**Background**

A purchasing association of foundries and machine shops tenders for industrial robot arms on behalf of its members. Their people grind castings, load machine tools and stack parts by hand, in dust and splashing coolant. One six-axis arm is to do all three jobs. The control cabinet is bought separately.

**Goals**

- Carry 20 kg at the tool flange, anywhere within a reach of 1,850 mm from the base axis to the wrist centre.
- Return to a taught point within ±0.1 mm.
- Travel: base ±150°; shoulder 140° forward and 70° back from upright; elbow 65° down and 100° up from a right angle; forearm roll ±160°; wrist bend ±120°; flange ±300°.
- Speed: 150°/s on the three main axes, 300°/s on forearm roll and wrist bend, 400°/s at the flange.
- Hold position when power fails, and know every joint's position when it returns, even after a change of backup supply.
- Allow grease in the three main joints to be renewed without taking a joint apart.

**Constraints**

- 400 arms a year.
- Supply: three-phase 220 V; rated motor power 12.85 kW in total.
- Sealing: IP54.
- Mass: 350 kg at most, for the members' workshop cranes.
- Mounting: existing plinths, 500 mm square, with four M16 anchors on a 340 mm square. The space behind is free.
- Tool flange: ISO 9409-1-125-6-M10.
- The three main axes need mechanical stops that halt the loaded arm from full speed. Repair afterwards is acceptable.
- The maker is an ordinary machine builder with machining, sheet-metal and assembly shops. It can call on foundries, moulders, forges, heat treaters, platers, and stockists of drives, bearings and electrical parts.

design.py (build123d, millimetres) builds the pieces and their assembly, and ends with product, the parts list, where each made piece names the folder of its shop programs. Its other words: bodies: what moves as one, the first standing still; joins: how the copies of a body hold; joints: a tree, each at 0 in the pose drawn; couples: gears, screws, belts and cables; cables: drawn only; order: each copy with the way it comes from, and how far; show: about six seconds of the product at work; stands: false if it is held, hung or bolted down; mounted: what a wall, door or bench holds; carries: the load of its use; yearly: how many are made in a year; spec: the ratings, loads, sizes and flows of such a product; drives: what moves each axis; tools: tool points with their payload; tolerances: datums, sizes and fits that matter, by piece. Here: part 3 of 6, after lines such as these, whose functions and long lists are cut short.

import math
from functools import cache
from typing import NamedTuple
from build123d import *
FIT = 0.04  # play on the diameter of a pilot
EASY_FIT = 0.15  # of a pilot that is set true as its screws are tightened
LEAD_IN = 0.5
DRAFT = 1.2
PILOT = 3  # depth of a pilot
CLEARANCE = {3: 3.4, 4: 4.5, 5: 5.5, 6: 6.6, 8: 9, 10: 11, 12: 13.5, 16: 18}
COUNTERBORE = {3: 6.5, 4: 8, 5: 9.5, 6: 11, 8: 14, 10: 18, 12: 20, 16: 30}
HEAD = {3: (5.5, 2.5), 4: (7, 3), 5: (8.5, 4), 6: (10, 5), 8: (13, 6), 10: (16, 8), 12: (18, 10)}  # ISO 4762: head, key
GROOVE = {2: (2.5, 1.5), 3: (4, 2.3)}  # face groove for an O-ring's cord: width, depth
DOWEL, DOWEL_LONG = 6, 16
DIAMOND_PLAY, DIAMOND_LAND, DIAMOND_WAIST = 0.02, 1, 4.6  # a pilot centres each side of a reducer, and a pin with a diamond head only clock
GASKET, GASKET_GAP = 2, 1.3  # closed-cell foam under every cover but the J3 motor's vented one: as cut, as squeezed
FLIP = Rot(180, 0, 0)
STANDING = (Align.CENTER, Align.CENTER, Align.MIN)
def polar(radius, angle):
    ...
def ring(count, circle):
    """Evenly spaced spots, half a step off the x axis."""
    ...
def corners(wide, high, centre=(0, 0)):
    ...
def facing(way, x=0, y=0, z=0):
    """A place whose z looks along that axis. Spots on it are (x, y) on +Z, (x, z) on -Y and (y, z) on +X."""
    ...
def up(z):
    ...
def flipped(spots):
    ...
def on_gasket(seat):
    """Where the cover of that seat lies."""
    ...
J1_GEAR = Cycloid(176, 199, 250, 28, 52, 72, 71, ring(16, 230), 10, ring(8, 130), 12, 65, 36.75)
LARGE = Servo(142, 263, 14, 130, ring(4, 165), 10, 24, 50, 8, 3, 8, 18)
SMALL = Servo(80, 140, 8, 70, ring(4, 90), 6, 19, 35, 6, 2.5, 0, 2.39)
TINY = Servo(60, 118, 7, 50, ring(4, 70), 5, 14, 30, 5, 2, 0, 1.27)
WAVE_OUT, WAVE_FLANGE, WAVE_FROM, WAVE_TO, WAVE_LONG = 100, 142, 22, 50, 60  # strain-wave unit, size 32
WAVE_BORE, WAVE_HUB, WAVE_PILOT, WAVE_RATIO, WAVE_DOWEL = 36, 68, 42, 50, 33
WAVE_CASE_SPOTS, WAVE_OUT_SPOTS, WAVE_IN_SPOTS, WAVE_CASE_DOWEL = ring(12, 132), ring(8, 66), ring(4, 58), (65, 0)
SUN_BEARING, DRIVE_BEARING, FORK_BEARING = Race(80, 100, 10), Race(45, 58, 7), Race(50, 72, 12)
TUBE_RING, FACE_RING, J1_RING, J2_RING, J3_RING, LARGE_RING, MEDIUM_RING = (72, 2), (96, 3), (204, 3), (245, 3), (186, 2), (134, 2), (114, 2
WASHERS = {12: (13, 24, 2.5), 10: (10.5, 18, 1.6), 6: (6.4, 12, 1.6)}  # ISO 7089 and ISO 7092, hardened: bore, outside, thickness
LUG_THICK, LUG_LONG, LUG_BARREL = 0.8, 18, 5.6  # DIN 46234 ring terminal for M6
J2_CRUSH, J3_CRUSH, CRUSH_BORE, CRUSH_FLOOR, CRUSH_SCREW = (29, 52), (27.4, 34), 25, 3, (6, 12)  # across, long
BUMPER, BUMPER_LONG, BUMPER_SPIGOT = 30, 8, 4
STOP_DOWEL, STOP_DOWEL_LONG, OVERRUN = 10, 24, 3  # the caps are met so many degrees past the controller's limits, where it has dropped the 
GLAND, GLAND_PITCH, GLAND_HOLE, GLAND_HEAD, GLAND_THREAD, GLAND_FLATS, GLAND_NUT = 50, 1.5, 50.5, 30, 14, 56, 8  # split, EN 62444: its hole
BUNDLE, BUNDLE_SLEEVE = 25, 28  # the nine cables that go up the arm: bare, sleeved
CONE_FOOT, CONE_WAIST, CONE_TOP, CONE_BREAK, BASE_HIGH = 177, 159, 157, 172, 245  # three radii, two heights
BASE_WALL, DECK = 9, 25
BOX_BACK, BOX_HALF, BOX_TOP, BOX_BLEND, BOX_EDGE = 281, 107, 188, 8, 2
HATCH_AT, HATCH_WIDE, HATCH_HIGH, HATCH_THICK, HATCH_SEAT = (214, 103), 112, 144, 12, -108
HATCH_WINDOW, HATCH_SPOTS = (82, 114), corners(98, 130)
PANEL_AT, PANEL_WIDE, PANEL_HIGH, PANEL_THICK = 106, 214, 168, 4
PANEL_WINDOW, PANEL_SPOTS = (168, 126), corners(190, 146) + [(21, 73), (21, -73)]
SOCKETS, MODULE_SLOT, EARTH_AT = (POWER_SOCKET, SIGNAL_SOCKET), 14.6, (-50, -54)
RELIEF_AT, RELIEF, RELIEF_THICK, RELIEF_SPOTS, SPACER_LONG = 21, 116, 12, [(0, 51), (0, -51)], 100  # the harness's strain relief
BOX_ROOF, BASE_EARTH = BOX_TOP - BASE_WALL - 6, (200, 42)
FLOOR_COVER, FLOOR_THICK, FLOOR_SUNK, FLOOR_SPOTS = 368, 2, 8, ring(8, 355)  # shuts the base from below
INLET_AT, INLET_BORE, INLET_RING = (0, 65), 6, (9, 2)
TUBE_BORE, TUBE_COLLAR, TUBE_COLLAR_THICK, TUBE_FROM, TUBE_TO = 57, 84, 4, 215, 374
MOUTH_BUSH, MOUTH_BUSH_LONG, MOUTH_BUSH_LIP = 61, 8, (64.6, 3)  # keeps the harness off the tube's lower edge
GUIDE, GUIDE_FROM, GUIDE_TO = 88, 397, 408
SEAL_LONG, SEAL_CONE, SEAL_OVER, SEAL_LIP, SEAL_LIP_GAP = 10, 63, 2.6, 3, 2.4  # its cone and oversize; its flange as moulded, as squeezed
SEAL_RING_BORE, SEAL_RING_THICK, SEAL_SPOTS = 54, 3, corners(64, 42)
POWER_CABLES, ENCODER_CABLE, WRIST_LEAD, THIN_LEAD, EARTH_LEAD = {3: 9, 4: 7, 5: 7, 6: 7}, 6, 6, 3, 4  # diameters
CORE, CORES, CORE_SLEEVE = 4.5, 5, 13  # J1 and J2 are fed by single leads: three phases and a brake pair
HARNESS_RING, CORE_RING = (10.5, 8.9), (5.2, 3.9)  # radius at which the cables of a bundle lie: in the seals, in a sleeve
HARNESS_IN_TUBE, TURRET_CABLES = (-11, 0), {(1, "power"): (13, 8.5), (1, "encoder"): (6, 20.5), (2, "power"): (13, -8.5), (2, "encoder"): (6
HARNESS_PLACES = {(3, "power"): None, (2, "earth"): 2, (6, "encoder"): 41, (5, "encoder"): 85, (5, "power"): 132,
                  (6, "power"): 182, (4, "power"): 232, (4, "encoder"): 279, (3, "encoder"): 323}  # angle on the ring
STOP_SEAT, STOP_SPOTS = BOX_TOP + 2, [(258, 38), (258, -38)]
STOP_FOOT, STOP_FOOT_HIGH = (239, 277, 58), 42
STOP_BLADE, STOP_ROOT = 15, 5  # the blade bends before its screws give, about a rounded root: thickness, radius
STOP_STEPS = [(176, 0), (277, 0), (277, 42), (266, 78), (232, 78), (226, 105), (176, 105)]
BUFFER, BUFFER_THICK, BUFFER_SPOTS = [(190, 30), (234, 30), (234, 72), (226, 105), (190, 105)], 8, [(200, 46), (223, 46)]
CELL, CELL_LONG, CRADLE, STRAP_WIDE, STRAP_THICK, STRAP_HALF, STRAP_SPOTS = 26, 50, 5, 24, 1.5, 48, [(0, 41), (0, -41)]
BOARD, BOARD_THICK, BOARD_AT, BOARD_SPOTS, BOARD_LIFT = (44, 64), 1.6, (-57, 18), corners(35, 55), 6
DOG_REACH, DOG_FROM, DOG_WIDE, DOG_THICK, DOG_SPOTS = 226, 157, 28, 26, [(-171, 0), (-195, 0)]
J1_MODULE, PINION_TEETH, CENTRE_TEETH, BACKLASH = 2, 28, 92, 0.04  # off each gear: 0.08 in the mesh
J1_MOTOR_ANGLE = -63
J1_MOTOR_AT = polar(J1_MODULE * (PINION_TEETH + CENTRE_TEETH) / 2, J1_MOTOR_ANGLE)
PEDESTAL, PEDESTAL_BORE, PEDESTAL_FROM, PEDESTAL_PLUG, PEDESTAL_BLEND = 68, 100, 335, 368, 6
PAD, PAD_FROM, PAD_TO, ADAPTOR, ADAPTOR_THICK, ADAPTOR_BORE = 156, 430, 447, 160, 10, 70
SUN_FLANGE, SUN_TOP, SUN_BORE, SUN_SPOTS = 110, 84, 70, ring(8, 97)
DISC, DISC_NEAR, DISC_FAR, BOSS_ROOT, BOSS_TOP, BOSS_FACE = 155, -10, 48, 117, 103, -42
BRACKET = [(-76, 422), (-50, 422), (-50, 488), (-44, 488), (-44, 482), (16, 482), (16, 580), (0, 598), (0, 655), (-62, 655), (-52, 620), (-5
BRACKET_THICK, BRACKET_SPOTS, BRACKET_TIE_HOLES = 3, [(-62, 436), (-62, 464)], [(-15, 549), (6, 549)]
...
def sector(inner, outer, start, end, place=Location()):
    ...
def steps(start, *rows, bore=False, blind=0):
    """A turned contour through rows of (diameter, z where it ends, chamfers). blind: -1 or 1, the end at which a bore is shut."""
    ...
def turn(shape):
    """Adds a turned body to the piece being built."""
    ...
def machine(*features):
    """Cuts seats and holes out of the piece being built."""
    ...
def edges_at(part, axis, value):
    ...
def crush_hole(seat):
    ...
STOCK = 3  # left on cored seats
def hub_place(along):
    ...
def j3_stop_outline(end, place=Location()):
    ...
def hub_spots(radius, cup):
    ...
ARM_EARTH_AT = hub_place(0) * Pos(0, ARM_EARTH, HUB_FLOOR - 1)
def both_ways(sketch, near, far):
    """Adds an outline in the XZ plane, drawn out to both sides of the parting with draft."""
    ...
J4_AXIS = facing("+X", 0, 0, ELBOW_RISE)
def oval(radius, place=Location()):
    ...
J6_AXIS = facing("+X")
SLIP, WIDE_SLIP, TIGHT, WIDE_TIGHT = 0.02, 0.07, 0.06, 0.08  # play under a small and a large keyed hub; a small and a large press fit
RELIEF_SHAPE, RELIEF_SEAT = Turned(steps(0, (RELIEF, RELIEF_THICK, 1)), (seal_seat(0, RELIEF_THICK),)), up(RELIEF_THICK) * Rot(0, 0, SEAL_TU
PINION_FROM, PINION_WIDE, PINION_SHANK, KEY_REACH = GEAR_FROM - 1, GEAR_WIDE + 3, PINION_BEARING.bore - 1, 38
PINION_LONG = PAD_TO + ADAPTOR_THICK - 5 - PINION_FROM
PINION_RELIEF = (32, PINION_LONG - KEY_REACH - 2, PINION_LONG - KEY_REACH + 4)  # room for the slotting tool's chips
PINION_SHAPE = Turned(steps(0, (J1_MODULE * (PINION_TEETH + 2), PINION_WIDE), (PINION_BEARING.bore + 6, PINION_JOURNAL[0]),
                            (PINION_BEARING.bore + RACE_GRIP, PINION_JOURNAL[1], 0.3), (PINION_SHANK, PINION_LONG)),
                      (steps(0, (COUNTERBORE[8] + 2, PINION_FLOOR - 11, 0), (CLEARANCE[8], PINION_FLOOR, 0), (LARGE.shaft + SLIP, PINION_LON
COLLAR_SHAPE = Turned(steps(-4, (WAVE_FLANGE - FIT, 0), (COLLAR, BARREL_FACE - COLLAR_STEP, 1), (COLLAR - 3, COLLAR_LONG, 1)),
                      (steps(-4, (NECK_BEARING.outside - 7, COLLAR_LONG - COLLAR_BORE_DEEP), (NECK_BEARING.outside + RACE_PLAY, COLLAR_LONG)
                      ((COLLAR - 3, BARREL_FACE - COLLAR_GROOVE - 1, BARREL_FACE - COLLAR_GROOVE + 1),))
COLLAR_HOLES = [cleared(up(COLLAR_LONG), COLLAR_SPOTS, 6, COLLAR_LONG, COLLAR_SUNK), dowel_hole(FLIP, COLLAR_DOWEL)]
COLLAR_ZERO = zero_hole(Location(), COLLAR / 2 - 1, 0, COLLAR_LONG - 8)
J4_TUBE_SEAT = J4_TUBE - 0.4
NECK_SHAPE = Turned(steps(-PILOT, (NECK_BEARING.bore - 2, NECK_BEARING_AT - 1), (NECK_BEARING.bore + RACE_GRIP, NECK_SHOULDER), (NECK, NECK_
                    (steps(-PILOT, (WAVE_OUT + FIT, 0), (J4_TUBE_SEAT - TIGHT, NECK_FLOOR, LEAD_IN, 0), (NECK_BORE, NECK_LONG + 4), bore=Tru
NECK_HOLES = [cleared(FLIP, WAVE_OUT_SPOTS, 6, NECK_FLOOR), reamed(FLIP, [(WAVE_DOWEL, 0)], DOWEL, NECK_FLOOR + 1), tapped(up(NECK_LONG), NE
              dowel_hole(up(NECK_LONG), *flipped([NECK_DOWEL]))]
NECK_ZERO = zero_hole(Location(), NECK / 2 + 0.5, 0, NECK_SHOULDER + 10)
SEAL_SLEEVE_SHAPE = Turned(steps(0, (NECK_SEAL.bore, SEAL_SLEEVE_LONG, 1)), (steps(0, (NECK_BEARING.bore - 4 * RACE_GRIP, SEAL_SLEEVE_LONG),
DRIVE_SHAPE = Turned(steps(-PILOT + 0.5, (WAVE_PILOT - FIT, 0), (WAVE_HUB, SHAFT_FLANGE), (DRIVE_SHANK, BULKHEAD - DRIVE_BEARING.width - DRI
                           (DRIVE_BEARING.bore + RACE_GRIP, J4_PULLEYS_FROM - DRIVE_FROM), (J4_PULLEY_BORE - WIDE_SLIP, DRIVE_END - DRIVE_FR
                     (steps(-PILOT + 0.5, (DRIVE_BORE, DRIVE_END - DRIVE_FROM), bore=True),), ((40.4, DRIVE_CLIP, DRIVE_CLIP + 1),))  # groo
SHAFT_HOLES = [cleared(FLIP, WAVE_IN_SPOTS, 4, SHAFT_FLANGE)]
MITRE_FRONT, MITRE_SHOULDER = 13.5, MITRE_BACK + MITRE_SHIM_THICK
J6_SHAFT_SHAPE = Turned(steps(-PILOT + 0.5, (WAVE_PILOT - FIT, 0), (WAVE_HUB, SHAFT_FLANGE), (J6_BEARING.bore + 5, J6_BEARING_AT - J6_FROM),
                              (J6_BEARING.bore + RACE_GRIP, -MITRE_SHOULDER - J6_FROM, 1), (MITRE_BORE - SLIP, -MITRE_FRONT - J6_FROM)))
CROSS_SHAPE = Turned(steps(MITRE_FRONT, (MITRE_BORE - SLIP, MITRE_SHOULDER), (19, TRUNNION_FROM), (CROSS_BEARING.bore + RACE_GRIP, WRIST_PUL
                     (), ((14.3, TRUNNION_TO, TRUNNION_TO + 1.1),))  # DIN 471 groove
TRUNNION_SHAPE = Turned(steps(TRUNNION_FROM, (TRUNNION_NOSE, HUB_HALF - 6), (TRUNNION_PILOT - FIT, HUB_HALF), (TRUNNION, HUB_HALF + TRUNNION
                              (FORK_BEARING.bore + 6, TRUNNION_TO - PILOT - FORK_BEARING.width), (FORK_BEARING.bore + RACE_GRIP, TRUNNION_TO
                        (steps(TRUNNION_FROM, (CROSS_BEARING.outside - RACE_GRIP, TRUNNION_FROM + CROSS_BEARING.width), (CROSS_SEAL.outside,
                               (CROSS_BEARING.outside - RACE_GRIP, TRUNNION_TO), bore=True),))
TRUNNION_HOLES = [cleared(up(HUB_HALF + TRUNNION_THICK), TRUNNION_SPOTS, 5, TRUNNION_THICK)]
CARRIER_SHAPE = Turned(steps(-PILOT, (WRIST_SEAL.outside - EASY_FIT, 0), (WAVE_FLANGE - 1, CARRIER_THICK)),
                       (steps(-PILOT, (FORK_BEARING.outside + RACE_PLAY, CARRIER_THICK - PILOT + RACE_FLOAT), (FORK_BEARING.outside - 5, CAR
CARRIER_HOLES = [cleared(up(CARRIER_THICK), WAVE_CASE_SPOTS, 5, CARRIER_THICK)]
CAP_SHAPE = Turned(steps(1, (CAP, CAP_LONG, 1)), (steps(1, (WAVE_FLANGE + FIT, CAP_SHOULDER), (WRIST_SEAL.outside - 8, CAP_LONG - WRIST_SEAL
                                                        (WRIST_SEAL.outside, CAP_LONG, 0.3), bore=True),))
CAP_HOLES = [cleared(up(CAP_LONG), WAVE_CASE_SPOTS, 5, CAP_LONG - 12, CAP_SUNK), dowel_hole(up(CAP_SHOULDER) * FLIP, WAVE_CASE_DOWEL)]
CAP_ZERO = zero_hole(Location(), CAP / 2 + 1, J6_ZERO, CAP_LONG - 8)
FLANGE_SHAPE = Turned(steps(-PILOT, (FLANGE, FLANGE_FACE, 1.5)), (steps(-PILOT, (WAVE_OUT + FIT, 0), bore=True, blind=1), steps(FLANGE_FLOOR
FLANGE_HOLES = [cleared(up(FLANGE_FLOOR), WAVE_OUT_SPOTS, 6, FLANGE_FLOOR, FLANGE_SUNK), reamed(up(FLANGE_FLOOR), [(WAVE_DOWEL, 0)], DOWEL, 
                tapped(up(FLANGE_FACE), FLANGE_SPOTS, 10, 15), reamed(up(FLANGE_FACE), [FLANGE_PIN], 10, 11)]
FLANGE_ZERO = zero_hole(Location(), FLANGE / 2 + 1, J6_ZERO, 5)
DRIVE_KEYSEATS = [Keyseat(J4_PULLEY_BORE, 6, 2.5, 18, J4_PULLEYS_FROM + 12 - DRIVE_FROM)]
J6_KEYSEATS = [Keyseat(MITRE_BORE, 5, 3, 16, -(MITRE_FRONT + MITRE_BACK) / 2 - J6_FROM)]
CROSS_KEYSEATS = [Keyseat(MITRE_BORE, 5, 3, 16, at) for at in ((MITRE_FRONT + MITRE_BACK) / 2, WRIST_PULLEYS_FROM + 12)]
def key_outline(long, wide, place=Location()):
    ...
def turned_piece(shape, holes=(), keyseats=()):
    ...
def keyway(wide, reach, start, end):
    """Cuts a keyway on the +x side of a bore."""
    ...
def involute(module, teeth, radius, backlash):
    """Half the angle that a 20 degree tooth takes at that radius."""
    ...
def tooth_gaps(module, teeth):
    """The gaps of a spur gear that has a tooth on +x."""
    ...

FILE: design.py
def make_j1_pinion():
    with BuildPart() as part:
        turn(PINION_SHAPE)
        extrude(tooth_gaps(J1_MODULE, PINION_TEETH), PINION_WIDE, dir=(0, 0, 1), mode=Mode.SUBTRACT)
        with Locations(up(PINION_RELIEF[1])):
            Cylinder(PINION_RELIEF[0] / 2, PINION_RELIEF[2] - PINION_RELIEF[1], align=STANDING, mode=Mode.SUBTRACT)
        keyway(LARGE.key, LARGE.shaft / 2 + LARGE.key_proud + 0.3, PINION_RELIEF[2], PINION_LONG)
    return part.part


def make_collar():
    return turned_piece(COLLAR_SHAPE, [*COLLAR_HOLES, COLLAR_ZERO])


def make_neck():
    return turned_piece(NECK_SHAPE, [*NECK_HOLES, NECK_ZERO])


def make_seal_sleeve():
    return turned_piece(SEAL_SLEEVE_SHAPE)


def make_shaft_guard():
    return tube(GUARD - 2 * GUARD_WALL, GUARD, GUARD_FROM, GUARD_TO)


def make_j4_drive_shaft():
    return turned_piece(DRIVE_SHAPE, SHAFT_HOLES, DRIVE_KEYSEATS)


def make_j6_shaft():
    return turned_piece(J6_SHAFT_SHAPE, SHAFT_HOLES, J6_KEYSEATS)


def make_cross_shaft():
    return turned_piece(CROSS_SHAPE, (), CROSS_KEYSEATS)


def make_trunnion():
    return turned_piece(TRUNNION_SHAPE, TRUNNION_HOLES)


def make_bearing_carrier():
    return turned_piece(CARRIER_SHAPE, CARRIER_HOLES)


def make_wrist_cap():
    return turned_piece(CAP_SHAPE, [*CAP_HOLES, CAP_ZERO])


def make_tool_flange():
    return turned_piece(FLANGE_SHAPE, [*FLANGE_HOLES, FLANGE_ZERO])


J4_TUBE_LONG = J4_TUBE_END - (J4_SEAT - WAVE_TO - NECK_FLOOR)


def make_j4_cable_tube():
    return turned_piece(Turned(steps(0, (J4_TUBE_SEAT, NECK_FLOOR, 0), (J4_TUBE, J4_TUBE_LONG, 0)), (steps(0, (J4_TUBE - 2 * J4_TUBE_WALL, J4_TUBE_LONG, 0), bore=True),)))


# ---- Pulleys: a motor's has its flange on the inside, a joint's on the outside
class Pulley(NamedTuple):
    teeth: int
    shape: Turned
    teeth_from: float
    key: tuple = ()
    holes: tuple = ()


TEETH_FROM = PULLEY_HUB + PULLEY_FLANGE
TEETH_TO = TEETH_FROM + PULLEY_TEETH
BELT_FROM = TEETH_FROM + (PULLEY_TEETH - BELT_WIDE) / 2
SET_SCREW, SET_SCREW_LONG = 4, 6


def set_screw_hole(bore, hub):
    return (tapped_through(facing("+Y", 0, hub / 2, PULLEY_HUB / 2), [(0, 0)], SET_SCREW, (hub - bore) / 2),)


def motor_pulley(teeth, servo):
    across, hub = round(2 * pulley_radius(teeth), 2), servo.shaft + 14
    outside = steps(0, (hub, PULLEY_HUB), (round(across) + 2 * PULLEY_LIP, TEETH_FROM, 0.3), (across, TEETH_TO, 0))
    return Pulley(teeth, Turned(outside, (steps(0, (servo.shaft + SLIP, TEETH_TO), bore=True),)), TEETH_FROM,
                  (servo.key, servo.shaft / 2 + servo.key_proud + 0.3), set_screw_hole(servo.shaft, hub))


def joint_pulley(teeth, bore, key, holes=()):
    across = round(2 * pulley_radius(teeth), 2)
    outside = steps(0, (bore + 14, TEETH_FROM), (across, TEETH_TO, 0), (round(across) + 2 * PULLEY_LIP, TEETH_TO + PULLEY_FLANGE, 0.3))
    return Pulley(teeth, Turned(outside, (steps(0, (bore, TEETH_TO + PULLEY_FLANGE), bore=True),)), TEETH_FROM, key, holes)

J4_MOTOR_PULLEY, WRIST_MOTOR_PULLEY = motor_pulley(J4_BELT[0], SMALL), motor_pulley(J5_BELT[0], TINY)
J4_PULLEY = joint_pulley(J4_BELT[1], J4_PULLEY_BORE, (6, J4_PULLEY_BORE / 2 + 1.8))
J6_PULLEY = joint_pulley(J6_BELT[1], MITRE_BORE, (5, MITRE_BORE / 2 + 2.3), set_screw_hole(MITRE_BORE, MITRE_BORE + 14))
J5_PULLEY_TOP, J5_PULLEY_SUNK, J5_PULLEY_ACROSS = 1 + PULLEY_TEETH + PULLEY_FLANGE, 4.5, round(2 * pulley_radius(J5_BELT[1]), 2)
J5_PULLEY = Pulley(J5_BELT[1], Turned(steps(-PILOT + 0.5, (WAVE_PILOT - FIT, 0), (WAVE_HUB, 1, 0), (J5_PULLEY_ACROSS, 1 + PULLEY_TEETH, 0), (round(J5_PULLEY_ACROSS) + 2 * PULLEY_LIP, J5_PULLEY_TOP, 0.3))),
                   1, (), (cleared(up(J5_PULLEY_TOP), WAVE_IN_SPOTS, 4, J5_PULLEY_TOP, J5_PULLEY_SUNK),))


def gap_centres(teeth):
    """Of the arcs of the gap on +x: the floor's, and that of the tip on its +y side, which runs out just over the rim."""
    rim, flank = pulley_radius(teeth), Vector(polar(1, GAP_FLANK))
    floor = Vector(rim - GAP_DEEP + GAP_ROUND, 0)
    foot = floor + Vector(polar(GAP_ROUND + TIP_ROUND, 90 + GAP_FLANK))
    rise = math.sqrt(foot.dot(flank) ** 2 + (rim - 0.9 * TIP_ROUND) ** 2 - foot.length ** 2) - foot.dot(flank)
    return floor, foot + flank * rise


def belt_gap(teeth):
    floor, tip = gap_centres(teeth)
    side, out = Vector(polar(1, 90 + GAP_FLANK)), tip.normalized()
    root, shoulder, crest = floor + side * GAP_ROUND, tip - side * TIP_ROUND, tip + out * TIP_ROUND
    with BuildSketch() as gap:
        with BuildLine():
            ThreePointArc(root, floor - Vector(GAP_ROUND, 0), (root.X, -root.Y))
            half = [Line(root, shoulder), RadiusArc(shoulder, crest, -TIP_ROUND), Polyline(crest, crest + out, ((crest + out).X, 0))]
            mirror(half, Plane.XZ)
        make_face()
    return gap.face()


def pulley(p):
    with BuildPart() as part:
        turn(p.shape)
        gap = up(p.teeth_from) * belt_gap(p.teeth)
        extrude([Rot(0, 0, k * 360 / p.teeth) * gap for k in range(p.teeth)], PULLEY_TEETH, dir=(0, 0, 1), mode=Mode.SUBTRACT)
        if p.key:
            keyway(*p.key, 0, p.shape.outside[-1][1])
        machine(*p.holes)
    return part.part


def make_j4_motor_pulley():
    return pulley(J4_MOTOR_PULLEY)


def make_wrist_motor_pulley():
    return pulley(WRIST_MOTOR_PULLEY)


def make_j4_pulley():
    return pulley(J4_PULLEY)


def make_j5_pulley():
    return pulley(J5_PULLEY)


def make_j6_pulley():
    return pulley(J6_PULLEY)


# ---- Milled pieces
ADAPTOR_SPIGOT = (PEDESTAL_BORE + 2 - EASY_FIT, 4)
ADAPTOR_CUTS = [Seat(up(ADAPTOR_THICK), LARGE.spigot + FIT, 4), Seat(up(ADAPTOR_THICK - 4), ADAPTOR_BORE, ADAPTOR_THICK + 0.5, lead_in=0),
                ring_groove(up(ADAPTOR_THICK), LARGE_RING), cleared(up(ADAPTOR_THICK), LARGE.spots, 10, ADAPTOR_THICK + 4)]


def make_j1_motor_plate():
    with BuildPart() as part:
        extrude(oblong(ADAPTOR, ADAPTOR, 6), ADAPTOR_THICK)
        with Locations(FLIP):
            Cylinder(ADAPTOR_SPIGOT[0] / 2, ADAPTOR_SPIGOT[1], align=STANDING)
        machine(*ADAPTOR_CUTS)
    return part.part


HATCH_SUNK, HATCH_EDGE, CRADLE_SIZE = 5, 2, (CELL_LONG + 1.4, 2 * CELL + 1)
HATCH_HOLES = [cleared(up(HATCH_THICK), HATCH_SPOTS, 4, HATCH_THICK, HATCH_SUNK), tapped(FLIP, STRAP_SPOTS, 4, 8)]


def cradle():
    """The pocket in which the two packs lie."""
    return oblong(*CRADLE_SIZE, 4, FLIP)


def make_battery_cover():
    with BuildPart() as part:
        extrude(oblong(HATCH_WIDE, HATCH_HIGH, 6), HATCH_THICK)
        chamfer(edges_at(part, 2, HATCH_THICK), HATCH_EDGE)
        extrude(cradle(), -CRADLE, mode=Mode.SUBTRACT)
        machine(*HATCH_HOLES)
    return part.part


STOP_SUNK = 12
STOP_HOLES = [cleared(up(STOP_FOOT_HIGH), STOP_SPOTS, 12, STOP_FOOT_HIGH, STOP_SUNK), tapped_through(facing("-Y", 0, -STOP_BLADE / 2, 0), BUFFER_SPOTS, 6, STOP_BLADE)]


@cache
def j1_stop_casting():
    """With stock under its foot. Buffer and blade take the drive's whole torque; a crash at full speed bends the blade, of soft steel, which is then renewed."""
    lowered = lambda points: [(x, z or -STOCK) for x, z in points]
    with BuildPart() as stepped:
        both_ways(flat(lowered(STOP_STEPS), 2, facing("-Y")), STOP_FOOT[2], STOP_FOOT[2])
    with BuildPart() as part:
        extrude(disc(4 * BOX_BACK, facing("-Y")), STOP_BLADE / 2, both=True)
        foot = [(STOP_FOOT[0], 0), (STOP_FOOT[1] + 0.5, 0), (STOP_FOOT[1] + 0.5, STOP_FOOT_HIGH), (STOP_FOOT[0], STOP_FOOT_HIGH)]
        both_ways(flat(lowered(foot), 3, facing("-Y", 0, 0, -0.5)), STOP_FOOT[2], STOP_FOOT[2])
        fillet([edge for side in (-1, 1) for edge in edges_at(part, 1, side * STOP_BLADE / 2) if edge.length < BOX_BACK], STOP_ROOT)
        add(stepped.part, mode=Mode.INTERSECT)
    return part.part


def make_j1_stop():
    with BuildPart() as part:
        add(j1_stop_casting())
        split(bisect_by=Plane.XY)
        machine(*STOP_HOLES)
    return part.part


BLOCK_SUNK = 11
DOG_HOLES = [cleared(up(DOG_THICK), DOG_SPOTS, 12, DOG_THICK, STOP_SUNK)]
J2_STOP_HOLES = [cleared(up(J2_STOP[2]), J2_STOP_SPOTS, 10, J2_STOP[2], BLOCK_SUNK)]
J3_STOP_HOLES = [cleared(up(J3_STOP_HIGH), J3_STOP_SPOTS, 10, J3_STOP_HIGH, BLOCK_SUNK), reamed(FLIP, flipped(J3_STOP_DOWELS), STOP_DOWEL, STOP_DOWEL_LONG / 2)]
J3_CRUSH_SEATS = [Rot(0, 0, end - 90) * Rot(side * DRAFT, 0, 0) * facing(way, J3_STOP_AT, 0, J3_STOP_HIGH / 2) for end, side, way in zip(J3_STOP[2:], (-1, 1), ("-Y", "+Y"))]


def dog_outline():
    return oblong(DOG_REACH - DOG_FROM, DOG_WIDE, 3, Pos(-(DOG_REACH + DOG_FROM) / 2, 0))


def make_j1_dog():
    with BuildPart() as part:
        extrude(dog_outline(), DOG_THICK)
        machine(*DOG_HOLES)
    return part.part


def make_j2_stop():
    with BuildPart() as part:
        extrude(oblong(*J2_STOP[:2], J2_STOP_CORNER), J2_STOP[2])
        machine(*J2_STOP_HOLES)
    return part.part


def j3_stop_casting():
    with BuildPart() as part:
        extrude(j3_stop_outline(J3_STOP[3]), J3_STOP_HIGH, taper=DRAFT)
    return part.part


def make_j3_stop():
    with BuildPart() as part:
        add(j3_stop_casting())
        machine(*J3_STOP_HOLES, *map(crush_hole, J3_CRUSH_SEATS))
    return part.part


# ---- Sheet pieces: the face that the laser cuts, then what is drilled or bored
def pierced(sketch, spots=(), across=0, slots=(), windows=()):
    with BuildSketch() as face:
        add(sketch)
        if spots:
            with Locations(*spots):
                Circle(across / 2, mode=Mode.SUBTRACT)
        for spot, wide, angle in slots:
            with Locations(spot):
                SlotCenterToCenter(SLOT_TRAVEL, wide, rotation=angle, mode=Mode.SUBTRACT)
        for window in windows:
            add(window, mode=Mode.SUBTRACT)
    return face.sketch


def plate(face, thick, *cuts):
    with BuildPart() as part:
        extrude(face, thick, dir=(0, 0, 1))
        machine(*cuts)
    return part.part


STANDOFF_HOLE = 4.2
STANDOFF_SPOTS = [(BOARD_AT[0] + u, BOARD_AT[1] + v) for u, v in BOARD_SPOTS]
SOCKET_SCREW_SPOTS = [(socket.at + u, v) for socket in SOCKETS for u, v in socket.spots]
SPACER_SPOTS = [(RELIEF_AT + u, v) for u, v in RELIEF_SPOTS]
PANEL_HOLES = [tapped_through(up(PANEL_THICK), SOCKET_SCREW_SPOTS, 4, PANEL_THICK), cleared(up(PANEL_THICK), [EARTH_AT], 6, PANEL_THICK),
               reamed(up(PANEL_THICK), STANDOFF_SPOTS, STANDOFF_HOLE, PANEL_THICK + 1)]


def panel_face():
    return pierced(oblong(PANEL_WIDE, PANEL_HIGH, 6), PANEL_SPOTS + SPACER_SPOTS, CLEARANCE[5], windows=[oblong(*socket.cut, 2, Pos(socket.at, 0)) for socket in SOCKETS])


def make_connector_panel():
    return plate(panel_face(), PANEL_THICK, *PANEL_HOLES)


def floor_cover_face():
    return pierced(disc(FLOOR_COVER), FLOOR_SPOTS, CLEARANCE[4])


def make_floor_cover():
    return plate(floor_cover_face(), FLOOR_THICK)


def seal_ring_face():
    return pierced(disc(GUIDE), SEAL_SPOTS, CLEARANCE[4], windows=[disc(SEAL_RING_BORE)])


def make_seal_ring():
    return plate(seal_ring_face(), SEAL_RING_THICK)


SLEEVE, SLEEVE_HOLE, SLEEVE_FLANGE, SLEEVE_LIP = 8, 7.7, 13, 1  # the buffer's screws clamp through these
BUFFER_CORNER, BUFFER_HOLES = 4, [Holes(up(BUFFER_THICK), BUFFER_SPOTS, SLEEVE_HOLE, BUFFER_THICK + 1)]


def make_stop_buffer():
    return plate(flat(BUFFER, BUFFER_CORNER), BUFFER_THICK, *BUFFER_HOLES)


def hub_cover_face(hub):
    _, radius, cup, *_ = hub
    return pierced(disc(2 * radius - 12), hub_spots(radius, cup), CLEARANCE[5], windows=[disc(GLAND_HOLE)])


def make_shoulder_cover():
    return plate(hub_cover_face(HUBS[0]), HUB_COVER)


def make_elbow_hub_cover():
    return plate(hub_cover_face(HUBS[1]), HUB_COVER)


def nose_cover_face():
    return pierced(oblong(*NOSE_COVER[:2], 5), NOSE_SPOTS, CLEARANCE[4])


def make_nose_cover():
    return plate(nose_cover_face(), NOSE_COVER[2])


def side_cover_face():
    return pierced(oblong(*SIDE_COVER[:2], 6), SIDE_SPOTS, CLEARANCE[4], windows=[disc(GLAND_HOLE)])


def make_side_cover():
    return plate(side_cover_face(), SIDE_COVER[2])


def top_cover_face():
    return pierced(oblong(*TOP_COVER[:2], 6), TOP_SPOTS, CLEARANCE[4])


def make_top_cover():
    return plate(top_cover_face(), TOP_COVER[2])


ANCHOR_MOUTH = facing("-X", -INSERT_SQUEEZED / 2, 0, ANCHOR_THICK / 2)
ANCHOR_HOLES = [cleared(up(ANCHOR_THICK), ANCHOR_SPOTS, 4, ANCHOR_THICK), tapped(ANCHOR_MOUTH, ANCHOR_CAP_SPOTS, 4, 11)]


def anchor_face():
    (reach, wide), mouth = ANCHOR, INSERT_SQUEEZED / 2
    side = [(reach, wide / 2), (-mouth, wide / 2), (-mouth, INSERT / 2), (mouth, INSERT / 2)]
    with BuildSketch() as face:
        Polygon(*side, *flipped(side[::-1]), align=None)
        fillet(face.vertices().group_by(Axis.X)[-1], 6)
        fillet(face.vertices().filter_by(lambda v: v.X < reach / 2), 1)
    return face.sketch


def make_anchor_plate():
    return plate(anchor_face(), ANCHOR_THICK, *ANCHOR_HOLES)


def anchor_cap_face():
    return pierced(oblong(*ANCHOR_CAP[:2], 2), ANCHOR_CAP_SPOTS, CLEARANCE[4])


def make_anchor_cap():
    return plate(anchor_cap_face(), ANCHOR_CAP[2])


def gasket(outline, opening, spots, screw):
    return plate(pierced(outline, spots, CLEARANCE[screw], windows=[opening]), GASKET)


def make_floor_gasket():
    return gasket(disc(FLOOR_COVER), disc(2 * (CONE_FOOT - BASE_WALL + 2)), FLOOR_SPOTS, 4)


def make_panel_gasket():
    return gasket(oblong(PANEL_WIDE - 8, PANEL_HIGH - 6, 6), oblong(*PANEL_WINDOW, 10), PANEL_SPOTS, 5)


def make_battery_gasket():
    return gasket(oblong(HATCH_WIDE, HATCH_HIGH, 6), oblong(*HATCH_WINDOW, 10), HATCH_SPOTS, 4)


def hub_gasket(hub):
    _, radius, cup, *_ = hub
    return gasket(disc(2 * radius - 12), disc(2 * cup + 2), hub_spots(radius, cup), 5)


def make_shoulder_gasket():
    return hub_gasket(HUBS[0])


def make_elbow_hub_gasket():
    return hub_gasket(HUBS[1])


def make_rear_gasket():
    return gasket(flat(BACK_COVER, 10), flat(OPENING, 11), BACK_SPOTS, 5)


def make_side_gasket():
    return gasket(oblong(*SIDE_COVER[:2], 6), oblong(*SIDE_WINDOW, 10), SIDE_SPOTS, 4)


def make_top_gasket():
    return gasket(oblong(*TOP_COVER[:2], 6), oblong(*TOP_WINDOW, 10), TOP_SPOTS, 4)


def make_nose_gasket():
    return gasket(oblong(*NOSE_COVER[:2], 5), oblong(*NOSE_WINDOW, 10), NOSE_SPOTS, 4)


def make_oval_gasket():
    return gasket(oval(OVAL - 1), oval(POCKET), OVAL_SPOTS, 5)


def motor_seat(servo, thick):
    return [Seat(up(thick), servo.spigot + FIT, thick + 0.5, lead_in=0), tapped_through(up(thick), servo.spots, servo.screw, thick)]


def j4_plate_face():
    return pierced(flat(J4_PLATE, 5), [(0, 0)], SMALL.spigot - 0.8, [(spot, CLEARANCE[6], 90) for spot in J4_PLATE_SPOTS])


def make_j4_motor_plate():
    return plate(j4_plate_face(), J4_PLATE_THICK, *motor_seat(SMALL, J4_PLATE_THICK))


def wrist_plate_face():
    return pierced(oblong(*WRIST_PLATE, 10), [(0, 0)], TINY.spigot - 0.8, [(spot, CLEARANCE[5], 0) for spot in WRIST_PLATE_SPOTS])


def make_wrist_motor_plate():
    return plate(wrist_plate_face(), WRIST_PLATE_THICK, *motor_seat(TINY, WRIST_PLATE_THICK))


def bent(path, thick, place):
    """The section of a sheet whose middle runs through those corners, bent to an inner radius of one thickness."""
    with BuildSketch() as section:
        with BuildLine():
            FilletPolyline(*path, radius=1.5 * thick)
            offset(amount=thick / 2, side=Side.BOTH, kind=Kind.ARC)
        make_face()
        for end, before in ((path[0], path[1]), (path[-1], path[-2])):
            with Locations(Vector(end) + (Vector(end) - Vector(before)).normalized() * thick):
                Rectangle(2 * thick, 2 * thick, mode=Mode.SUBTRACT)
    return place * section.sketch


SHELF_UNDER = facing("-Y", CLAMP_AT[0], BRACKET_SHELF[2], DISC_FAR + BRACKET_THICK - CLAMP_AT[1])
BRACKET_HOLES = [cleared(SHELF_UNDER, CLAMP_SPOTS, 5, BRACKET_THICK)]


def bracket_face():
    return pierced(flat(BRACKET), BRACKET_SPOTS + BRACKET_TIE_HOLES, CLEARANCE[6])


def make_cable_bracket():
    with BuildPart() as part:
        extrude(bracket_face(), BRACKET_THICK, dir=(0, 0, 1))
        start, end, under, reach = BRACKET_SHELF
        middle = BRACKET_THICK / 2
        extrude(bent([(under + 10, middle), (under + middle, middle), (under + middle, -reach)], BRACKET_THICK, facing("+X", start)), end - start, dir=(1, 0, 0))
        machine(*BRACKET_HOLES)
    return part.part


STRAP_LEG = CELL + 0.3 + STRAP_THICK / 2
STRAP_PATH = [(-STRAP_HALF, STRAP_THICK / 2), (-STRAP_LEG, STRAP_THICK / 2), (-STRAP_LEG, CELL - CRADLE + STRAP_THICK / 2),
              (STRAP_LEG, CELL - CRADLE + STRAP_THICK / 2), (STRAP_LEG, STRAP_THICK / 2), (STRAP_HALF, STRAP_THICK / 2)]


def make_battery_strap():
    with BuildPart() as part:
        extrude(bent(STRAP_PATH, STRAP_THICK, facing("+X")), STRAP_WIDE / 2, both=True)
        with Locations(*STRAP_SPOTS):
            Hole(CLEARANCE[4] / 2, 2 * STRAP_THICK)
    return part.part


BOARD_HOLE, BOARD_CORNER = 3.2, 2


def make_battery_board():
    return plate(pierced(oblong(*BOARD, BOARD_CORNER), BOARD_SPOTS, BOARD_HOLE), BOARD_THICK)


# ---- Bought pieces, modelled simply
RUN = 0.04  # radial gap between the parts of a unit that turn on each other


@cache
def socket_screw(size, length):
    head, key = HEAD[size]
    with BuildPart() as part:
        tip, edge = min(0.6, 0.12 * size), 0.08 * size
        add(spun([(0, -length), (size / 2 - tip, -length), (size / 2, tip - length), (size / 2, 0), (head / 2, 0), (head / 2, size - edge), (head / 2 - edge, size), (0, size)]))
        with BuildSketch(Plane.XY.offset(size)):
            RegularPolygon(key / 2, 6, major_radius=False)
        extrude(amount=-0.55 * size, mode=Mode.SUBTRACT)
    return part.part


@cache
def set_screw(size, length, head=0):
    """ISO 4026; with a head, a DIN 908 plug."""
    with BuildPart() as part:
        add(spun([(0, -length), (0.39 * size, -length), (size / 2, 0.12 * size - length), (size / 2, 0), (0, 0)]))
        if head:
            Cylinder(head / 2, 3, align=STANDING)
        with BuildSketch(Plane.XY.offset(3 if head else 0)):
            RegularPolygon(size / 4, 6, major_radius=False)
        extrude(amount=-size / 2, mode=Mode.SUBTRACT)
    return part.part


def hexagon(size, flats, high, collar=0):
    """A nut or spacer; collar: the ring of a nylon-insert nut."""
    with BuildPart() as part:
        with BuildSketch():
            RegularPolygon(flats / 2, 6, major_radius=False)
        extrude(amount=high)
        if collar:
            Cylinder(0.45 * flats, high + collar, align=STANDING)
        Cylinder(size / 2, high + collar, align=STANDING, mode=Mode.SUBTRACT)
    return part.part


def washer(size):
    bore, outside, thick = WASHERS[size]
    return tube(bore, outside, 0, thick)


def buffer_sleeve():
    top = BUFFER_THICK + SLEEVE_LIP
    return spun([(CLEARANCE[6] / 2, 0), (SLEEVE / 2, 0), (SLEEVE / 2, BUFFER_THICK), (SLEEVE_FLANGE / 2, BUFFER_THICK), (SLEEVE_FLANGE / 2, top), (CLEARANCE[6] / 2, top)])


def earth_lug():
    """Its barrel points along +x."""
    with BuildPart() as part:
        with BuildSketch():
            Circle(5.5)
            Rectangle(LUG_LONG, LUG_BARREL, align=(Align.MIN, Align.CENTER))
            Circle(CLEARANCE[6] / 2, mode=Mode.SUBTRACT)
        extrude(amount=LUG_THICK)
        extrude(disc(LUG_BARREL - 0.4, facing("+X", LUG_LONG, 0, LUG_BARREL / 2)), -8)
    return part.part


def cable_size(axis, kind):
    return {"power": POWER_CABLES.get(axis, CORE), "encoder": ENCODER_CABLE, "earth": EARTH_LEAD}[kind]


def in_bundle(axis, kind, sleeved=False):
    """Where the leads of that feed lie, off the middle of their bundle."""
    if (axis, kind) in TURRET_CABLES:
        return ring(CORES, 2 * CORE_RING[sleeved]) if kind == "power" else [(0, 0)]
    angle = HARNESS_PLACES[axis, kind]
    return [(0, 0) if angle is None else polar(HARNESS_RING[sleeved], angle)]


def in_seal(axis, kind):
    x, y = TURRET_CABLES.get((axis, kind), HARNESS_IN_TUBE)
    return [(x + u, y + v) for u, v in in_bundle(axis, kind)]


def harness_seal():
    """Its holes are drawn as closed on their cables, and without the slits that let these in."""
    with BuildPart() as part:
        add(spun([(0, -SEAL_LONG), ((TUBE_BORE + SEAL_OVER) / 2, -SEAL_LONG), ((SEAL_CONE + SEAL_OVER) / 2, 0), (GUIDE / 2, 0), (GUIDE / 2, SEAL_LIP), (0, SEAL_LIP)]))
        for feed in (*TURRET_CABLES, *HARNESS_PLACES):
            with Locations(*in_seal(*feed)):
                Hole(cable_size(*feed) / 2)
        with Locations(*SEAL_SPOTS):
            Hole(CLEARANCE[4] / 2)
    return part.part


def mouth_bush():
    (across, thick), inner, outer = MOUTH_BUSH_LIP, TUBE_BORE / 2, MOUTH_BUSH / 2
    return spun([(inner, -MOUTH_BUSH_LONG), (outer, -MOUTH_BUSH_LONG), (outer, 0), (across / 2, 0), (across / 2, thick), (inner, thick)], [(5, thick)])


def anchor_insert():
    """Its lips lie on both faces of the plate. It is drawn without its slits."""
    with BuildPart() as part:
        extrude(oblong(INSERT, INSERT, 1), ANCHOR_THICK)
        for z in (-INSERT_LIP, ANCHOR_THICK):
            extrude(oblong(INSERT, INSERT + 4, 1, up(z)), INSERT_LIP)
        with GridLocations(2 * WRIST_LAY, 2 * WRIST_LAY, 2, 2):
            Hole(WRIST_LEAD / 2)
    return part.part


def coupler():
    """Plug and receptacle are drawn mated, as one."""
    with BuildPart() as part:
        extrude(oblong(*COUPLER, 1, up(COUPLER_ENDS[0])), COUPLER_ENDS[1] - COUPLER_ENDS[0])
        extrude(oblong(18, 28, 3, Pos(-8.5, 0)), COUPLER_FLANGE)
        machine(cleared(up(COUPLER_FLANGE), COUPLER_SPOTS, 4, COUPLER_FLANGE))
    return part.part


def dowel_pin(across=DOWEL, long=DOWEL_LONG):
    return spun([(0, 0), (across / 2 - 0.6, 0), (across / 2, 0.6), (across / 2, long - 0.6), (across / 2 - 0.6, long), (0, long)])


def diamond_pin():
    """Its round shank stands on the joint's face, and its head hangs below with the lands on y."""
    half, land = DOWEL_LONG / 2, DIAMOND_LAND / 2
    side = [(land, -DOWEL / 2), (DIAMOND_WAIST / 2, 0), (land, DOWEL / 2)]
    with BuildPart() as part:
        add(up(-half) * dowel_pin(DOWEL - DIAMOND_PLAY))
        extrude(disc(2 * DOWEL) - flat(side + [(-x, -y) for x, y in side]), -half, mode=Mode.SUBTRACT)
    return part.part


def bumper():
    spigot, tip = CRUSH_BORE / 2, -BUMPER_SPIGOT
    return spun([(0, tip), (spigot - 0.6, tip), (spigot, tip + 0.6), (spigot, 0), (BUMPER / 2, 0), (BUMPER / 2, BUMPER_LONG), (0, BUMPER_LONG)], [(5, 2)])


def harness_gland():
    """Its two halves are drawn as one."""
    with BuildPart() as part:
        add(spun([(0, -GLAND_THREAD), (GLAND / 2, -GLAND_THREAD), (GLAND / 2, GLAND_HEAD), (0, GLAND_HEAD)], [(2, 7)]))
        with BuildSketch():
            RegularPolygon(GLAND_FLATS / 2, 6, major_radius=False)
        extrude(amount=GLAND_NUT)
        add([tube(0, BUNDLE_SLEEVE, 0, GLAND_HEAD), tube(0, GLAND - 8, -GLAND_THREAD, 0)], mode=Mode.SUBTRACT)
    return part.part


def tube_bush():
    inner, outer = BUSH_BORE / 2, J4_TUBE / 2 - J4_TUBE_WALL
    return spun([(inner, -BUSH_LONG), (outer, -BUSH_LONG), (outer, 0), (J4_TUBE / 2, 0), (J4_TUBE / 2, BUSH_LIP), (inner, BUSH_LIP)], [(5, 2)])


def anchor_spacer():
    with BuildPart() as part:
        with BuildSketch():
            RegularPolygon(3.5, 6, major_radius=False)
        extrude(amount=ANCHOR_LIFT)
        add(tube(0, 4, -SPACER_STUD, 0))
        machine(SPACER_THREAD)
    return part.part


SPACER_STUD, SPACER_THREAD = 8, tapped(up(ANCHOR_LIFT), [(0, 0)], 4, 10)


def o_ring(size):
    with BuildPart() as part:
        Torus(sum(size) / 2, size[1] / 2)
    return part.part


def in_groove(size):
    return up(size[1] / 2 - GROOVE[size[1]][1])


def inner_ring(race):
    return tube(race.bore, race.bore + 0.32 * (race.outside - race.bore), 0, race.width)


def outer_ring(race):
    return tube(race.bore + 0.32 * (race.outside - race.bore) + 2 * RUN, race.outside, 0, race.width)


def lip_seal(race):
    inner, outer, wide = race.bore / 2, race.outside / 2, race.width
    return spun([(outer, 0), (outer, wide), (inner + 2, wide), (inner, 3), (inner + 2, 2), (inner + 3.5, wide - 2.5), (outer - 2.5, wide - 2.5), (outer - 2.5, 0)])


def circlip(groove, outside, thick):
    with BuildPart() as part:
        extrude(sector(groove / 2, outside / 2, 105, 435), thick, dir=(0, 0, 1))
    return part.part


def parallel_key(seat, high):
    return plate(key_outline(seat.long, seat.wide), high)


def grommet(hole, wall, lip, ways):
    """It has a lip on each side of its wall, and is punched for its cables."""
    inner, outer = hole / 2, hole / 2 + 2.5
    with BuildPart() as part:
        add(spun([(0, -wall - lip), (outer - 1, -wall - lip), (outer, -wall), (inner, -wall), (inner, 0), (outer, 0), (outer, lip), (0, lip)]))
        for at, across in ways:
            with Locations((at, 0)):
                Hole(across / 2)
    return part.part


def hump_grommet():
    return grommet(HUMP_HOLE, ELBOW_WALL, 3, [(HUMP_CABLES["power"], POWER_CABLES[3]), (HUMP_CABLES["encoder"], ENCODER_CABLE)])


def servo_sockets(s):
    """Power and encoder socket, on the +y side: (z, width, height)."""
    return [(-round(0.62 * s.length), round(0.3 * s.frame), round(0.19 * s.frame)), (-round(0.84 * s.length), round(0.2 * s.frame), round(0.14 * s.frame))]


def servo_housing(s, barrel=0):
    with BuildPart() as part:
        extrude(oblong(s.frame, s.frame, 0.07 * s.frame), -s.flange)
        with BuildSketch(Plane.XY.offset(-s.flange)):
            Rectangle(s.frame - 2, s.frame - 2)
            with Locations(*[(1.2 * u, 1.2 * v) for u, v in s.spots]):
                RectangleRounded(*[0.4 * s.spots[0][0] + HEAD[s.screw][0] + 3] * 2, HEAD[s.screw][0] / 2, mode=Mode.SUBTRACT)
        extrude(amount=s.flange - 0.79 * s.length)
        for share, start, end in ((0.92, 0.79, 0.89), (0.79, 0.89, 1)):
            with BuildSketch(Plane.XY.offset(-start * s.length)):
                RegularPolygon(share * s.frame / 2, 8, major_radius=False, rotation=22.5)
            extrude(amount=(start - end) * s.length)
        Cylinder(s.spigot / 2, PILOT, align=STANDING)
        if barrel:
            with BuildSketch(Plane.XY.offset(-s.flange - 6)):
                with GridLocations(s.frame - 2, 0.2 * s.frame, 2, 3):
                    Circle(2.5)
            extrude(amount=s.flange + 12 - 0.79 * s.length, mode=Mode.SUBTRACT)
            for circle, along, turned in ((0.92 * s.frame, 0.89, 22.5), (1.01 * s.frame, 0.79, -14)):
                with Locations(up(-along * s.length) * FLIP):
                    with PolarLocations(circle / 2, 4, 45 + turned):
                        Cylinder(3.5, 4, align=STANDING)
        for (z, wide, high), reach in zip(servo_sockets(s), (barrel, 0)):
            extrude(oblong(wide, wide, 2, facing("+Y", 0, 0.39 * s.frame, z)), 0.11 * s.frame + (0.45 * high if reach else high))
            if reach:
                with Locations(facing("+Y", 0, s.frame / 2, z)):
                    Cylinder(0.4 * wide, reach, align=STANDING)
        for across, start, end in ((s.shaft + 2 * RUN, -0.96 * s.length, PILOT), (0.82 * s.frame, -0.77 * s.length, -0.09 * s.length), (0.62 * s.frame, -0.97 * s.length, -0.85 * s.length)):
            add(tube(0, across, start, end), mode=Mode.SUBTRACT)
        machine(cleared(Location(), s.spots, s.screw, s.flange - 1))
    return part.part


def servo_stator(s):
    return tube(0.5 * s.frame + 1, 0.82 * s.frame, -0.57 * s.length, -0.12 * s.length)


def servo_brake(s):
    return tube(s.shaft + 1, 0.82 * s.frame, -0.77 * s.length, -0.62 * s.length)


def servo_encoder(s):
    return tube(s.shaft + 1, 0.62 * s.frame, -0.94 * s.length, -0.85 * s.length)


def servo_rotor(s):
    """With the parallel key that comes in its shaft."""
    with BuildPart() as part:
        add(tube(0, s.shaft, -0.94 * s.length, s.shaft_long))
        add(tube(0, 0.5 * s.frame, -0.56 * s.length, -0.13 * s.length))
        add(tube(0, s.shaft + 6, -0.62 * s.length + 0.1, -0.09 * s.length - 0.1))
        end = min(KEY_REACH, s.shaft_long - 2)
        extrude(key_outline(end - 10, s.key - SLIP, facing("+X", s.shaft / 2 - 2, 0, end / 2 + 5)), s.key_proud + 2)
        if s.end_screw:
            machine(tapped(up(s.shaft_long), [(0, 0)], s.end_screw, 19))
    return part.part


MAIN_BEARING_WIDE = 13


def main_bearing_places(g):
    return [up(11), up(g.width - 3 - MAIN_BEARING_WIDE)]

def main_bearing(g):
    return tube(g.carrier - 12 + 2 * RUN, g.carrier + 14, 0, MAIN_BEARING_WIDE)


def cycloid_case(g):
    with BuildPart() as part:
        turn(Turned(steps(8, (g.body, g.flange_from), (g.flange, g.flange_to), (g.body, g.width)), (steps(8, (g.carrier + 1, g.width, 0), bore=True),)))
        add([place * main_bearing(g) for place in main_bearing_places(g)], mode=Mode.SUBTRACT)
        machine(cleared(up(g.flange_to), g.case_spots, g.case_screw, g.flange_to - g.flange_from), reamed(up(g.flange_to), [g.case_dowel], DOWEL, DOWEL_LONG / 2))
    return part.part


def carrier_threads(g):
    return tapped(FLIP, g.out_spots, g.out_screw, 2 * g.out_screw)


def cycloid_carrier(g):
    with BuildPart() as part:
        grooves = [(g.carrier - 12, place.position.Z - RUN, place.position.Z + MAIN_BEARING_WIDE + RUN) for place in main_bearing_places(g)]
        turn(Turned(steps(0, (g.carrier, g.width)), (steps(0, (g.bore, g.width, 0), bore=True),), grooves))
        if g is J1_GEAR:
            add(tube(0, SUN_BEARING.bore + 2 * RUN, 40, g.width), mode=Mode.SUBTRACT)
            machine(Holes(up(g.width), [INLET_AT], INLET_BORE, g.width))
        machine(carrier_threads(g), reamed(FLIP, [(g.dowel_at, 0)], DOWEL, DOWEL_LONG / 2))
    return part.part


SUN_THREADS = tapped(up(SUN_TOP), SUN_SPOTS, 5, 11)


def sun_sleeve():
    with BuildPart() as part:
        turn(Turned(steps(40 + RUN, (SUN_BEARING.bore, SUN_TOP - 11), (SUN_FLANGE, SUN_TOP)), (steps(40 + RUN, (SUN_BORE, SUN_TOP), bore=True),)))
        machine(SUN_THREADS)
    return part.part


J2_MOTOR_AT, J3_MOTOR_AT, INPUT_FLOOR = ARM_FACE - BOSS_FACE, ARM_FACE - J3_MOTOR_FACE, 10


def input_gear(g, s, motor_at):
    with BuildPart() as part:
        tip = motor_at - s.shaft_long
        turn(Turned(steps(12, (g.bore - 2 * RUN, g.width + RUN), (g.bore + 6, motor_at - 5)),
                    (steps(12, (COUNTERBORE[8], tip - INPUT_FLOOR, 0), (CLEARANCE[8], tip, 0), (s.shaft + SLIP, motor_at - 5), bore=True),)))
        keyway(s.key, s.shaft / 2 + s.key_proud + 0.3, motor_at - KEY_REACH - 2, motor_at)
    return part.part


WAVE_TUBE, WAVE_CUP, WAVE_RING_TO = 45, 80, 42
WAVE_OUT_THREADS, WAVE_IN_THREADS = tapped(FLIP, WAVE_OUT_SPOTS, 6, 15), tapped(up(WAVE_LONG), WAVE_IN_SPOTS, 4, 9)


def circular_spline():
    """With the inner ring of the crossed roller bearing."""
    with BuildPart() as part:
        race = WAVE_OUT / 2
        add(spun([(WAVE_TUBE / 2 + RUN, 0), (race - LEAD_IN, 0), (race, LEAD_IN), (race, 27), (race + 5, 32), (race, 37), (race, WAVE_RING_TO - 1),
                  (WAVE_CUP / 2 + RUN, WAVE_RING_TO - 1), (WAVE_CUP / 2 + RUN, WAVE_FROM - 1), (WAVE_TUBE / 2 + RUN, WAVE_FROM - 1)]))
        machine(WAVE_OUT_THREADS, reamed(FLIP, [(WAVE_DOWEL, 0)], DOWEL, DOWEL_LONG / 2))
    return part.part


def crossed_roller_ring():
    with BuildPart() as part:
        race = WAVE_OUT / 2 + RUN
        add(spun([(race, WAVE_FROM), (WAVE_FLANGE / 2, WAVE_FROM), (WAVE_FLANGE / 2, WAVE_RING_TO), (race, WAVE_RING_TO), (race, 37), (race + 5, 32), (race, 27)]))
        machine(cleared(up(WAVE_TO), WAVE_CASE_SPOTS, 5, WAVE_TO), reamed(up(WAVE_FROM) * FLIP, [WAVE_CASE_DOWEL], DOWEL, DOWEL_LONG / 2))
    return part.part


def flexspline():
    """With the input cover."""
    with BuildPart() as part:
        add(tube(WAVE_CUP - 2, WAVE_CUP, WAVE_FROM, WAVE_RING_TO))
        add(tube(WAVE_TUBE + 2 * RUN, WAVE_FLANGE, WAVE_RING_TO, WAVE_TO))
        machine(cleared(up(WAVE_TO), WAVE_CASE_SPOTS, 5, WAVE_TO), reamed(up(WAVE_TO), [WAVE_CASE_DOWEL], DOWEL, DOWEL_LONG / 2))
    return part.part


def wave_generator():
    with BuildPart() as part:
        turn(Turned(steps(3, (WAVE_TUBE, WAVE_FROM - 1 + RUN), (WAVE_CUP - 2 - 2 * RUN, 35), (WAVE_TUBE, WAVE_TO + RUN), (WAVE_HUB, WAVE_LONG)),
                    (steps(3, (WAVE_BORE, WAVE_LONG - PILOT), (WAVE_PILOT, WAVE_LONG), bore=True),)))
        machine(WAVE_IN_THREADS._replace(depth=9.2, drill=4))
    return part.part


MITRE_SET_SCREW = facing("+Y", 0, MITRE_HUB / 2, MITRE_BACK - 6)
MITRE_THREAD = tapped_through(MITRE_SET_SCREW, [(0, 0)], SET_SCREW, (MITRE_HUB - MITRE_BORE) / 2)


def mitre_gear():
    """The apex of its cones is the origin; a tooth lies on +x. The Zerol teeth are drawn straight."""
    pitch, m = MITRE_MODULE * MITRE_TEETH / 2, MITRE_MODULE
    cone, lean = pitch * math.sqrt(2), math.sqrt(0.5)
    toe, virtual = 1 - MITRE_FACE / cone, MITRE_TEETH * math.sqrt(2)
    on_heel = lambda h, scale=1: ((pitch + h * lean) * scale, (pitch - h * lean) * scale)
    flank = [(h, (cone + h) * math.radians(180 / virtual - involute(m, virtual, cone + h, MITRE_BACKLASH))) for h in (-1.25 * m, -0.6 * m, 0, 0.6 * m, 1.2 * m)]
    rim = [(on_heel(h)[0], side * half, on_heel(h)[1]) for side in (1, -1) for h, half in flank[::side]]
    with BuildPart() as part:
        add(spun([(MITRE_BORE / 2, on_heel(-1.25 * m, toe)[1]), on_heel(-1.25 * m, toe), on_heel(m, toe), on_heel(m), (MITRE_HUB / 2, 2 * pitch - MITRE_HUB / 2), (MITRE_HUB / 2, MITRE_BACK), (MITRE_BORE / 2, MITRE_BACK)]))
        gap = Solid.make_loft([Wire.make_polygon([Vector(p) * scale for p in rim]) for scale in (toe - 0.08, 1.05)], ruled=True)
        add([Rot(0, 0, (k + 0.5) * 360 / MITRE_TEETH) * gap for k in range(MITRE_TEETH)], mode=Mode.SUBTRACT)
        keyway(5, MITRE_BORE / 2 + 2.3, 0, MITRE_BACK)
        machine(MITRE_THREAD)
    return part.part


def mitre_shim():
    return tube(MITRE_BORE, MITRE_SHIM, MITRE_BACK, MITRE_SHOULDER)


def timing_belt(belt):
    """Its back, from the motor at the origin along +x; the teeth are left out."""
    span = belt_span(belt)
    with BuildPart() as part:
        with BuildSketch():
            for over, mode in ((BELT_THICK, Mode.ADD), (0.02, Mode.SUBTRACT)):
                small, large = (pulley_radius(teeth) + over for teeth in belt[:2])
                angle = 90 + math.degrees(math.asin((large - small) / span))
                (u, v), (x, y) = polar(small, angle), polar(large, angle)
                with BuildLine():
                    ThreePointArc((u, v), (-small, 0), (u, -v))
                    Line((u, -v), (span + x, -y))
                    ThreePointArc((span + x, -y), (span + large, 0), (span + x, y))
                    Line((span + x, y), (u, v))
                make_face(mode=mode)
        extrude(amount=BELT_WIDE, dir=(0, 0, 1))
    return part.part


SOCKET_FLANGE, SOCKET_INSIDE = 4, 22


def heavy_connector(socket):
    with BuildPart() as part:
        wide, long = socket.cut
        extrude(oblong(wide + 8, socket.screws + 10, 4), SOCKET_FLANGE)
        extrude(oblong(wide + 8, socket.screws - 10, 4), 27)
        extrude(oblong(wide + 2, long + 4, 2, up(27)), -14, mode=Mode.SUBTRACT)
        extrude(oblong(wide - 1, long - 4, 2, up(21)), -21 - SOCKET_INSIDE)
        with Locations(*corners(wide + 12, long - 46)):
            with Locations(up(20)):
                Box(4, 24, 14)
        for slot, contact, columns, rows, pitch in socket.poles:
            with Locations((0, slot * MODULE_SLOT, 21)):
                with GridLocations(pitch, pitch, columns, rows):
                    Cylinder(contact / 2, 12, mode=Mode.SUBTRACT)
        machine(cleared(up(SOCKET_FLANGE), socket.spots, 4, SOCKET_FLANGE))
    return part.part


def harness_clamp():
    with BuildPart() as part:
        Box(*CLAMP, align=STANDING)
        with Locations(facing("+Y", 0, 0, CLAMP[2] / 2)):
            Cylinder(BUNDLE_SLEEVE / 2, CLAMP[1], mode=Mode.SUBTRACT)
        machine(cleared(up(CLAMP[2]), CLAMP_SPOTS, 5, CLAMP[2]))
    return part.part


def battery():
    return spun([(0, -CELL_LONG / 2), (CELL / 2, -CELL_LONG / 2), (CELL / 2, CELL_LONG / 2), (0, CELL_LONG / 2)], [(1, 2), (2, 2)])


# ---- Screws, grade 12.9, all set with medium threadlocker. name: (link, the face under their heads, spots, thread, length)
PINION_PLACE = Pos(*J1_MOTOR_AT, PINION_FROM) * Rot(0, 0, J1_MOTOR_ANGLE + 180 / PINION_TEETH)
J1_ROTOR = Pos(*J1_MOTOR_AT, PAD_TO + ADAPTOR_THICK) * Rot(0, 0, J1_MOTOR_ANGLE + 180 / PINION_TEETH) * FLIP
SUN_PLACE = J1_UNIT * Rot(0, 0, J1_MOTOR_ANGLE)
GEAR_PLACE = SUN_PLACE * up(SUN_TOP - PILOT)
BUFFER_PLACES = [facing("-Y", 0, y, STOP_SEAT) for y in (-STOP_BLADE / 2, STOP_BLADE / 2 + BUFFER_THICK)]
CLAMP_PLACE = BRACKET_SEAT * SHELF_UNDER
BOARD_PLACE = PANEL * Pos(*BOARD_AT, -BOARD_LIFT) * FLIP
HUB_RIMS = [hub_place(along) * up(far) for along, _, _, far, _ in HUBS]
HUB_COVER_PLACES, OVAL_PLACES = [on_gasket(rim) for rim in HUB_RIMS], [on_gasket(cheek) for cheek in CHEEKS]
FLOOR_PLACE, BACK_PLACE, SIDE_PLACE, TOP_PLACE, NOSE_PLACE = map(on_gasket, (FLOOR, BACK, SIDE_SEAT, TOP_SEAT, NOSE_FACE))
BULKHEAD_FACE = facing("+X", BULKHEAD)
COLLAR_PLACE = J4_AXIS * up(BARREL_FACE) * FLIP
NECK_PLACE = J4_UNIT * FLIP
J4_SERVO, J5_SERVO, J6_SERVO = J4_MOTOR * Rot(0, 0, 180), J5_MOTOR * Rot(0, 0, -90), J6_MOTOR * Rot(0, 0, -90)
J4_PULLEY_OUT, WRIST_PULLEY_OUT = up(J4_PULLEYS_FROM - BULKHEAD), up(WRIST_PULLEYS_FROM - LEDGE)
J4_INPUT, J5_INPUT, J6_INPUT = (unit * up(WAVE_LONG) for unit in (J4_UNIT, J5_UNIT, J6_UNIT))
CROSS_PLACE = CROSS_AXIS * Rot(0, 0, 180 / MITRE_TEETH)
J6_MITRE = J6_AXIS * FLIP
FLANGE_PLACE = J6_UNIT * FLIP
RELIEF_PLACE = PANEL * Pos(RELIEF_AT, 0, -SPACER_LONG)
SEAL_PLACES = [RELIEF_PLACE * FLIP * RELIEF_SEAT, up(GUIDE_TO)]
SEAL_RING_TOP = SEAL_LIP_GAP + SEAL_RING_THICK
LUG_PLACES = [Pos(*BASE_EARTH, BOX_ROOF) * FLIP, PANEL * Pos(*EARTH_AT) * FLIP * Rot(0, 0, -90), ON_ARM * ARM_EARTH_AT * Rot(0, 0, 180)]
SLEEVE_PLACES = [BUFFER_PLACES[0] * Pos(*spot) for spot in BUFFER_SPOTS] + [BUFFER_PLACES[1] * Pos(*spot, BUFFER_THICK) * FLIP for spot in BUFFER_SPOTS]
HUB_FLOORS = [hub_place(hub[0]) * up(HUB_FLOOR - 1) for hub in HUBS]
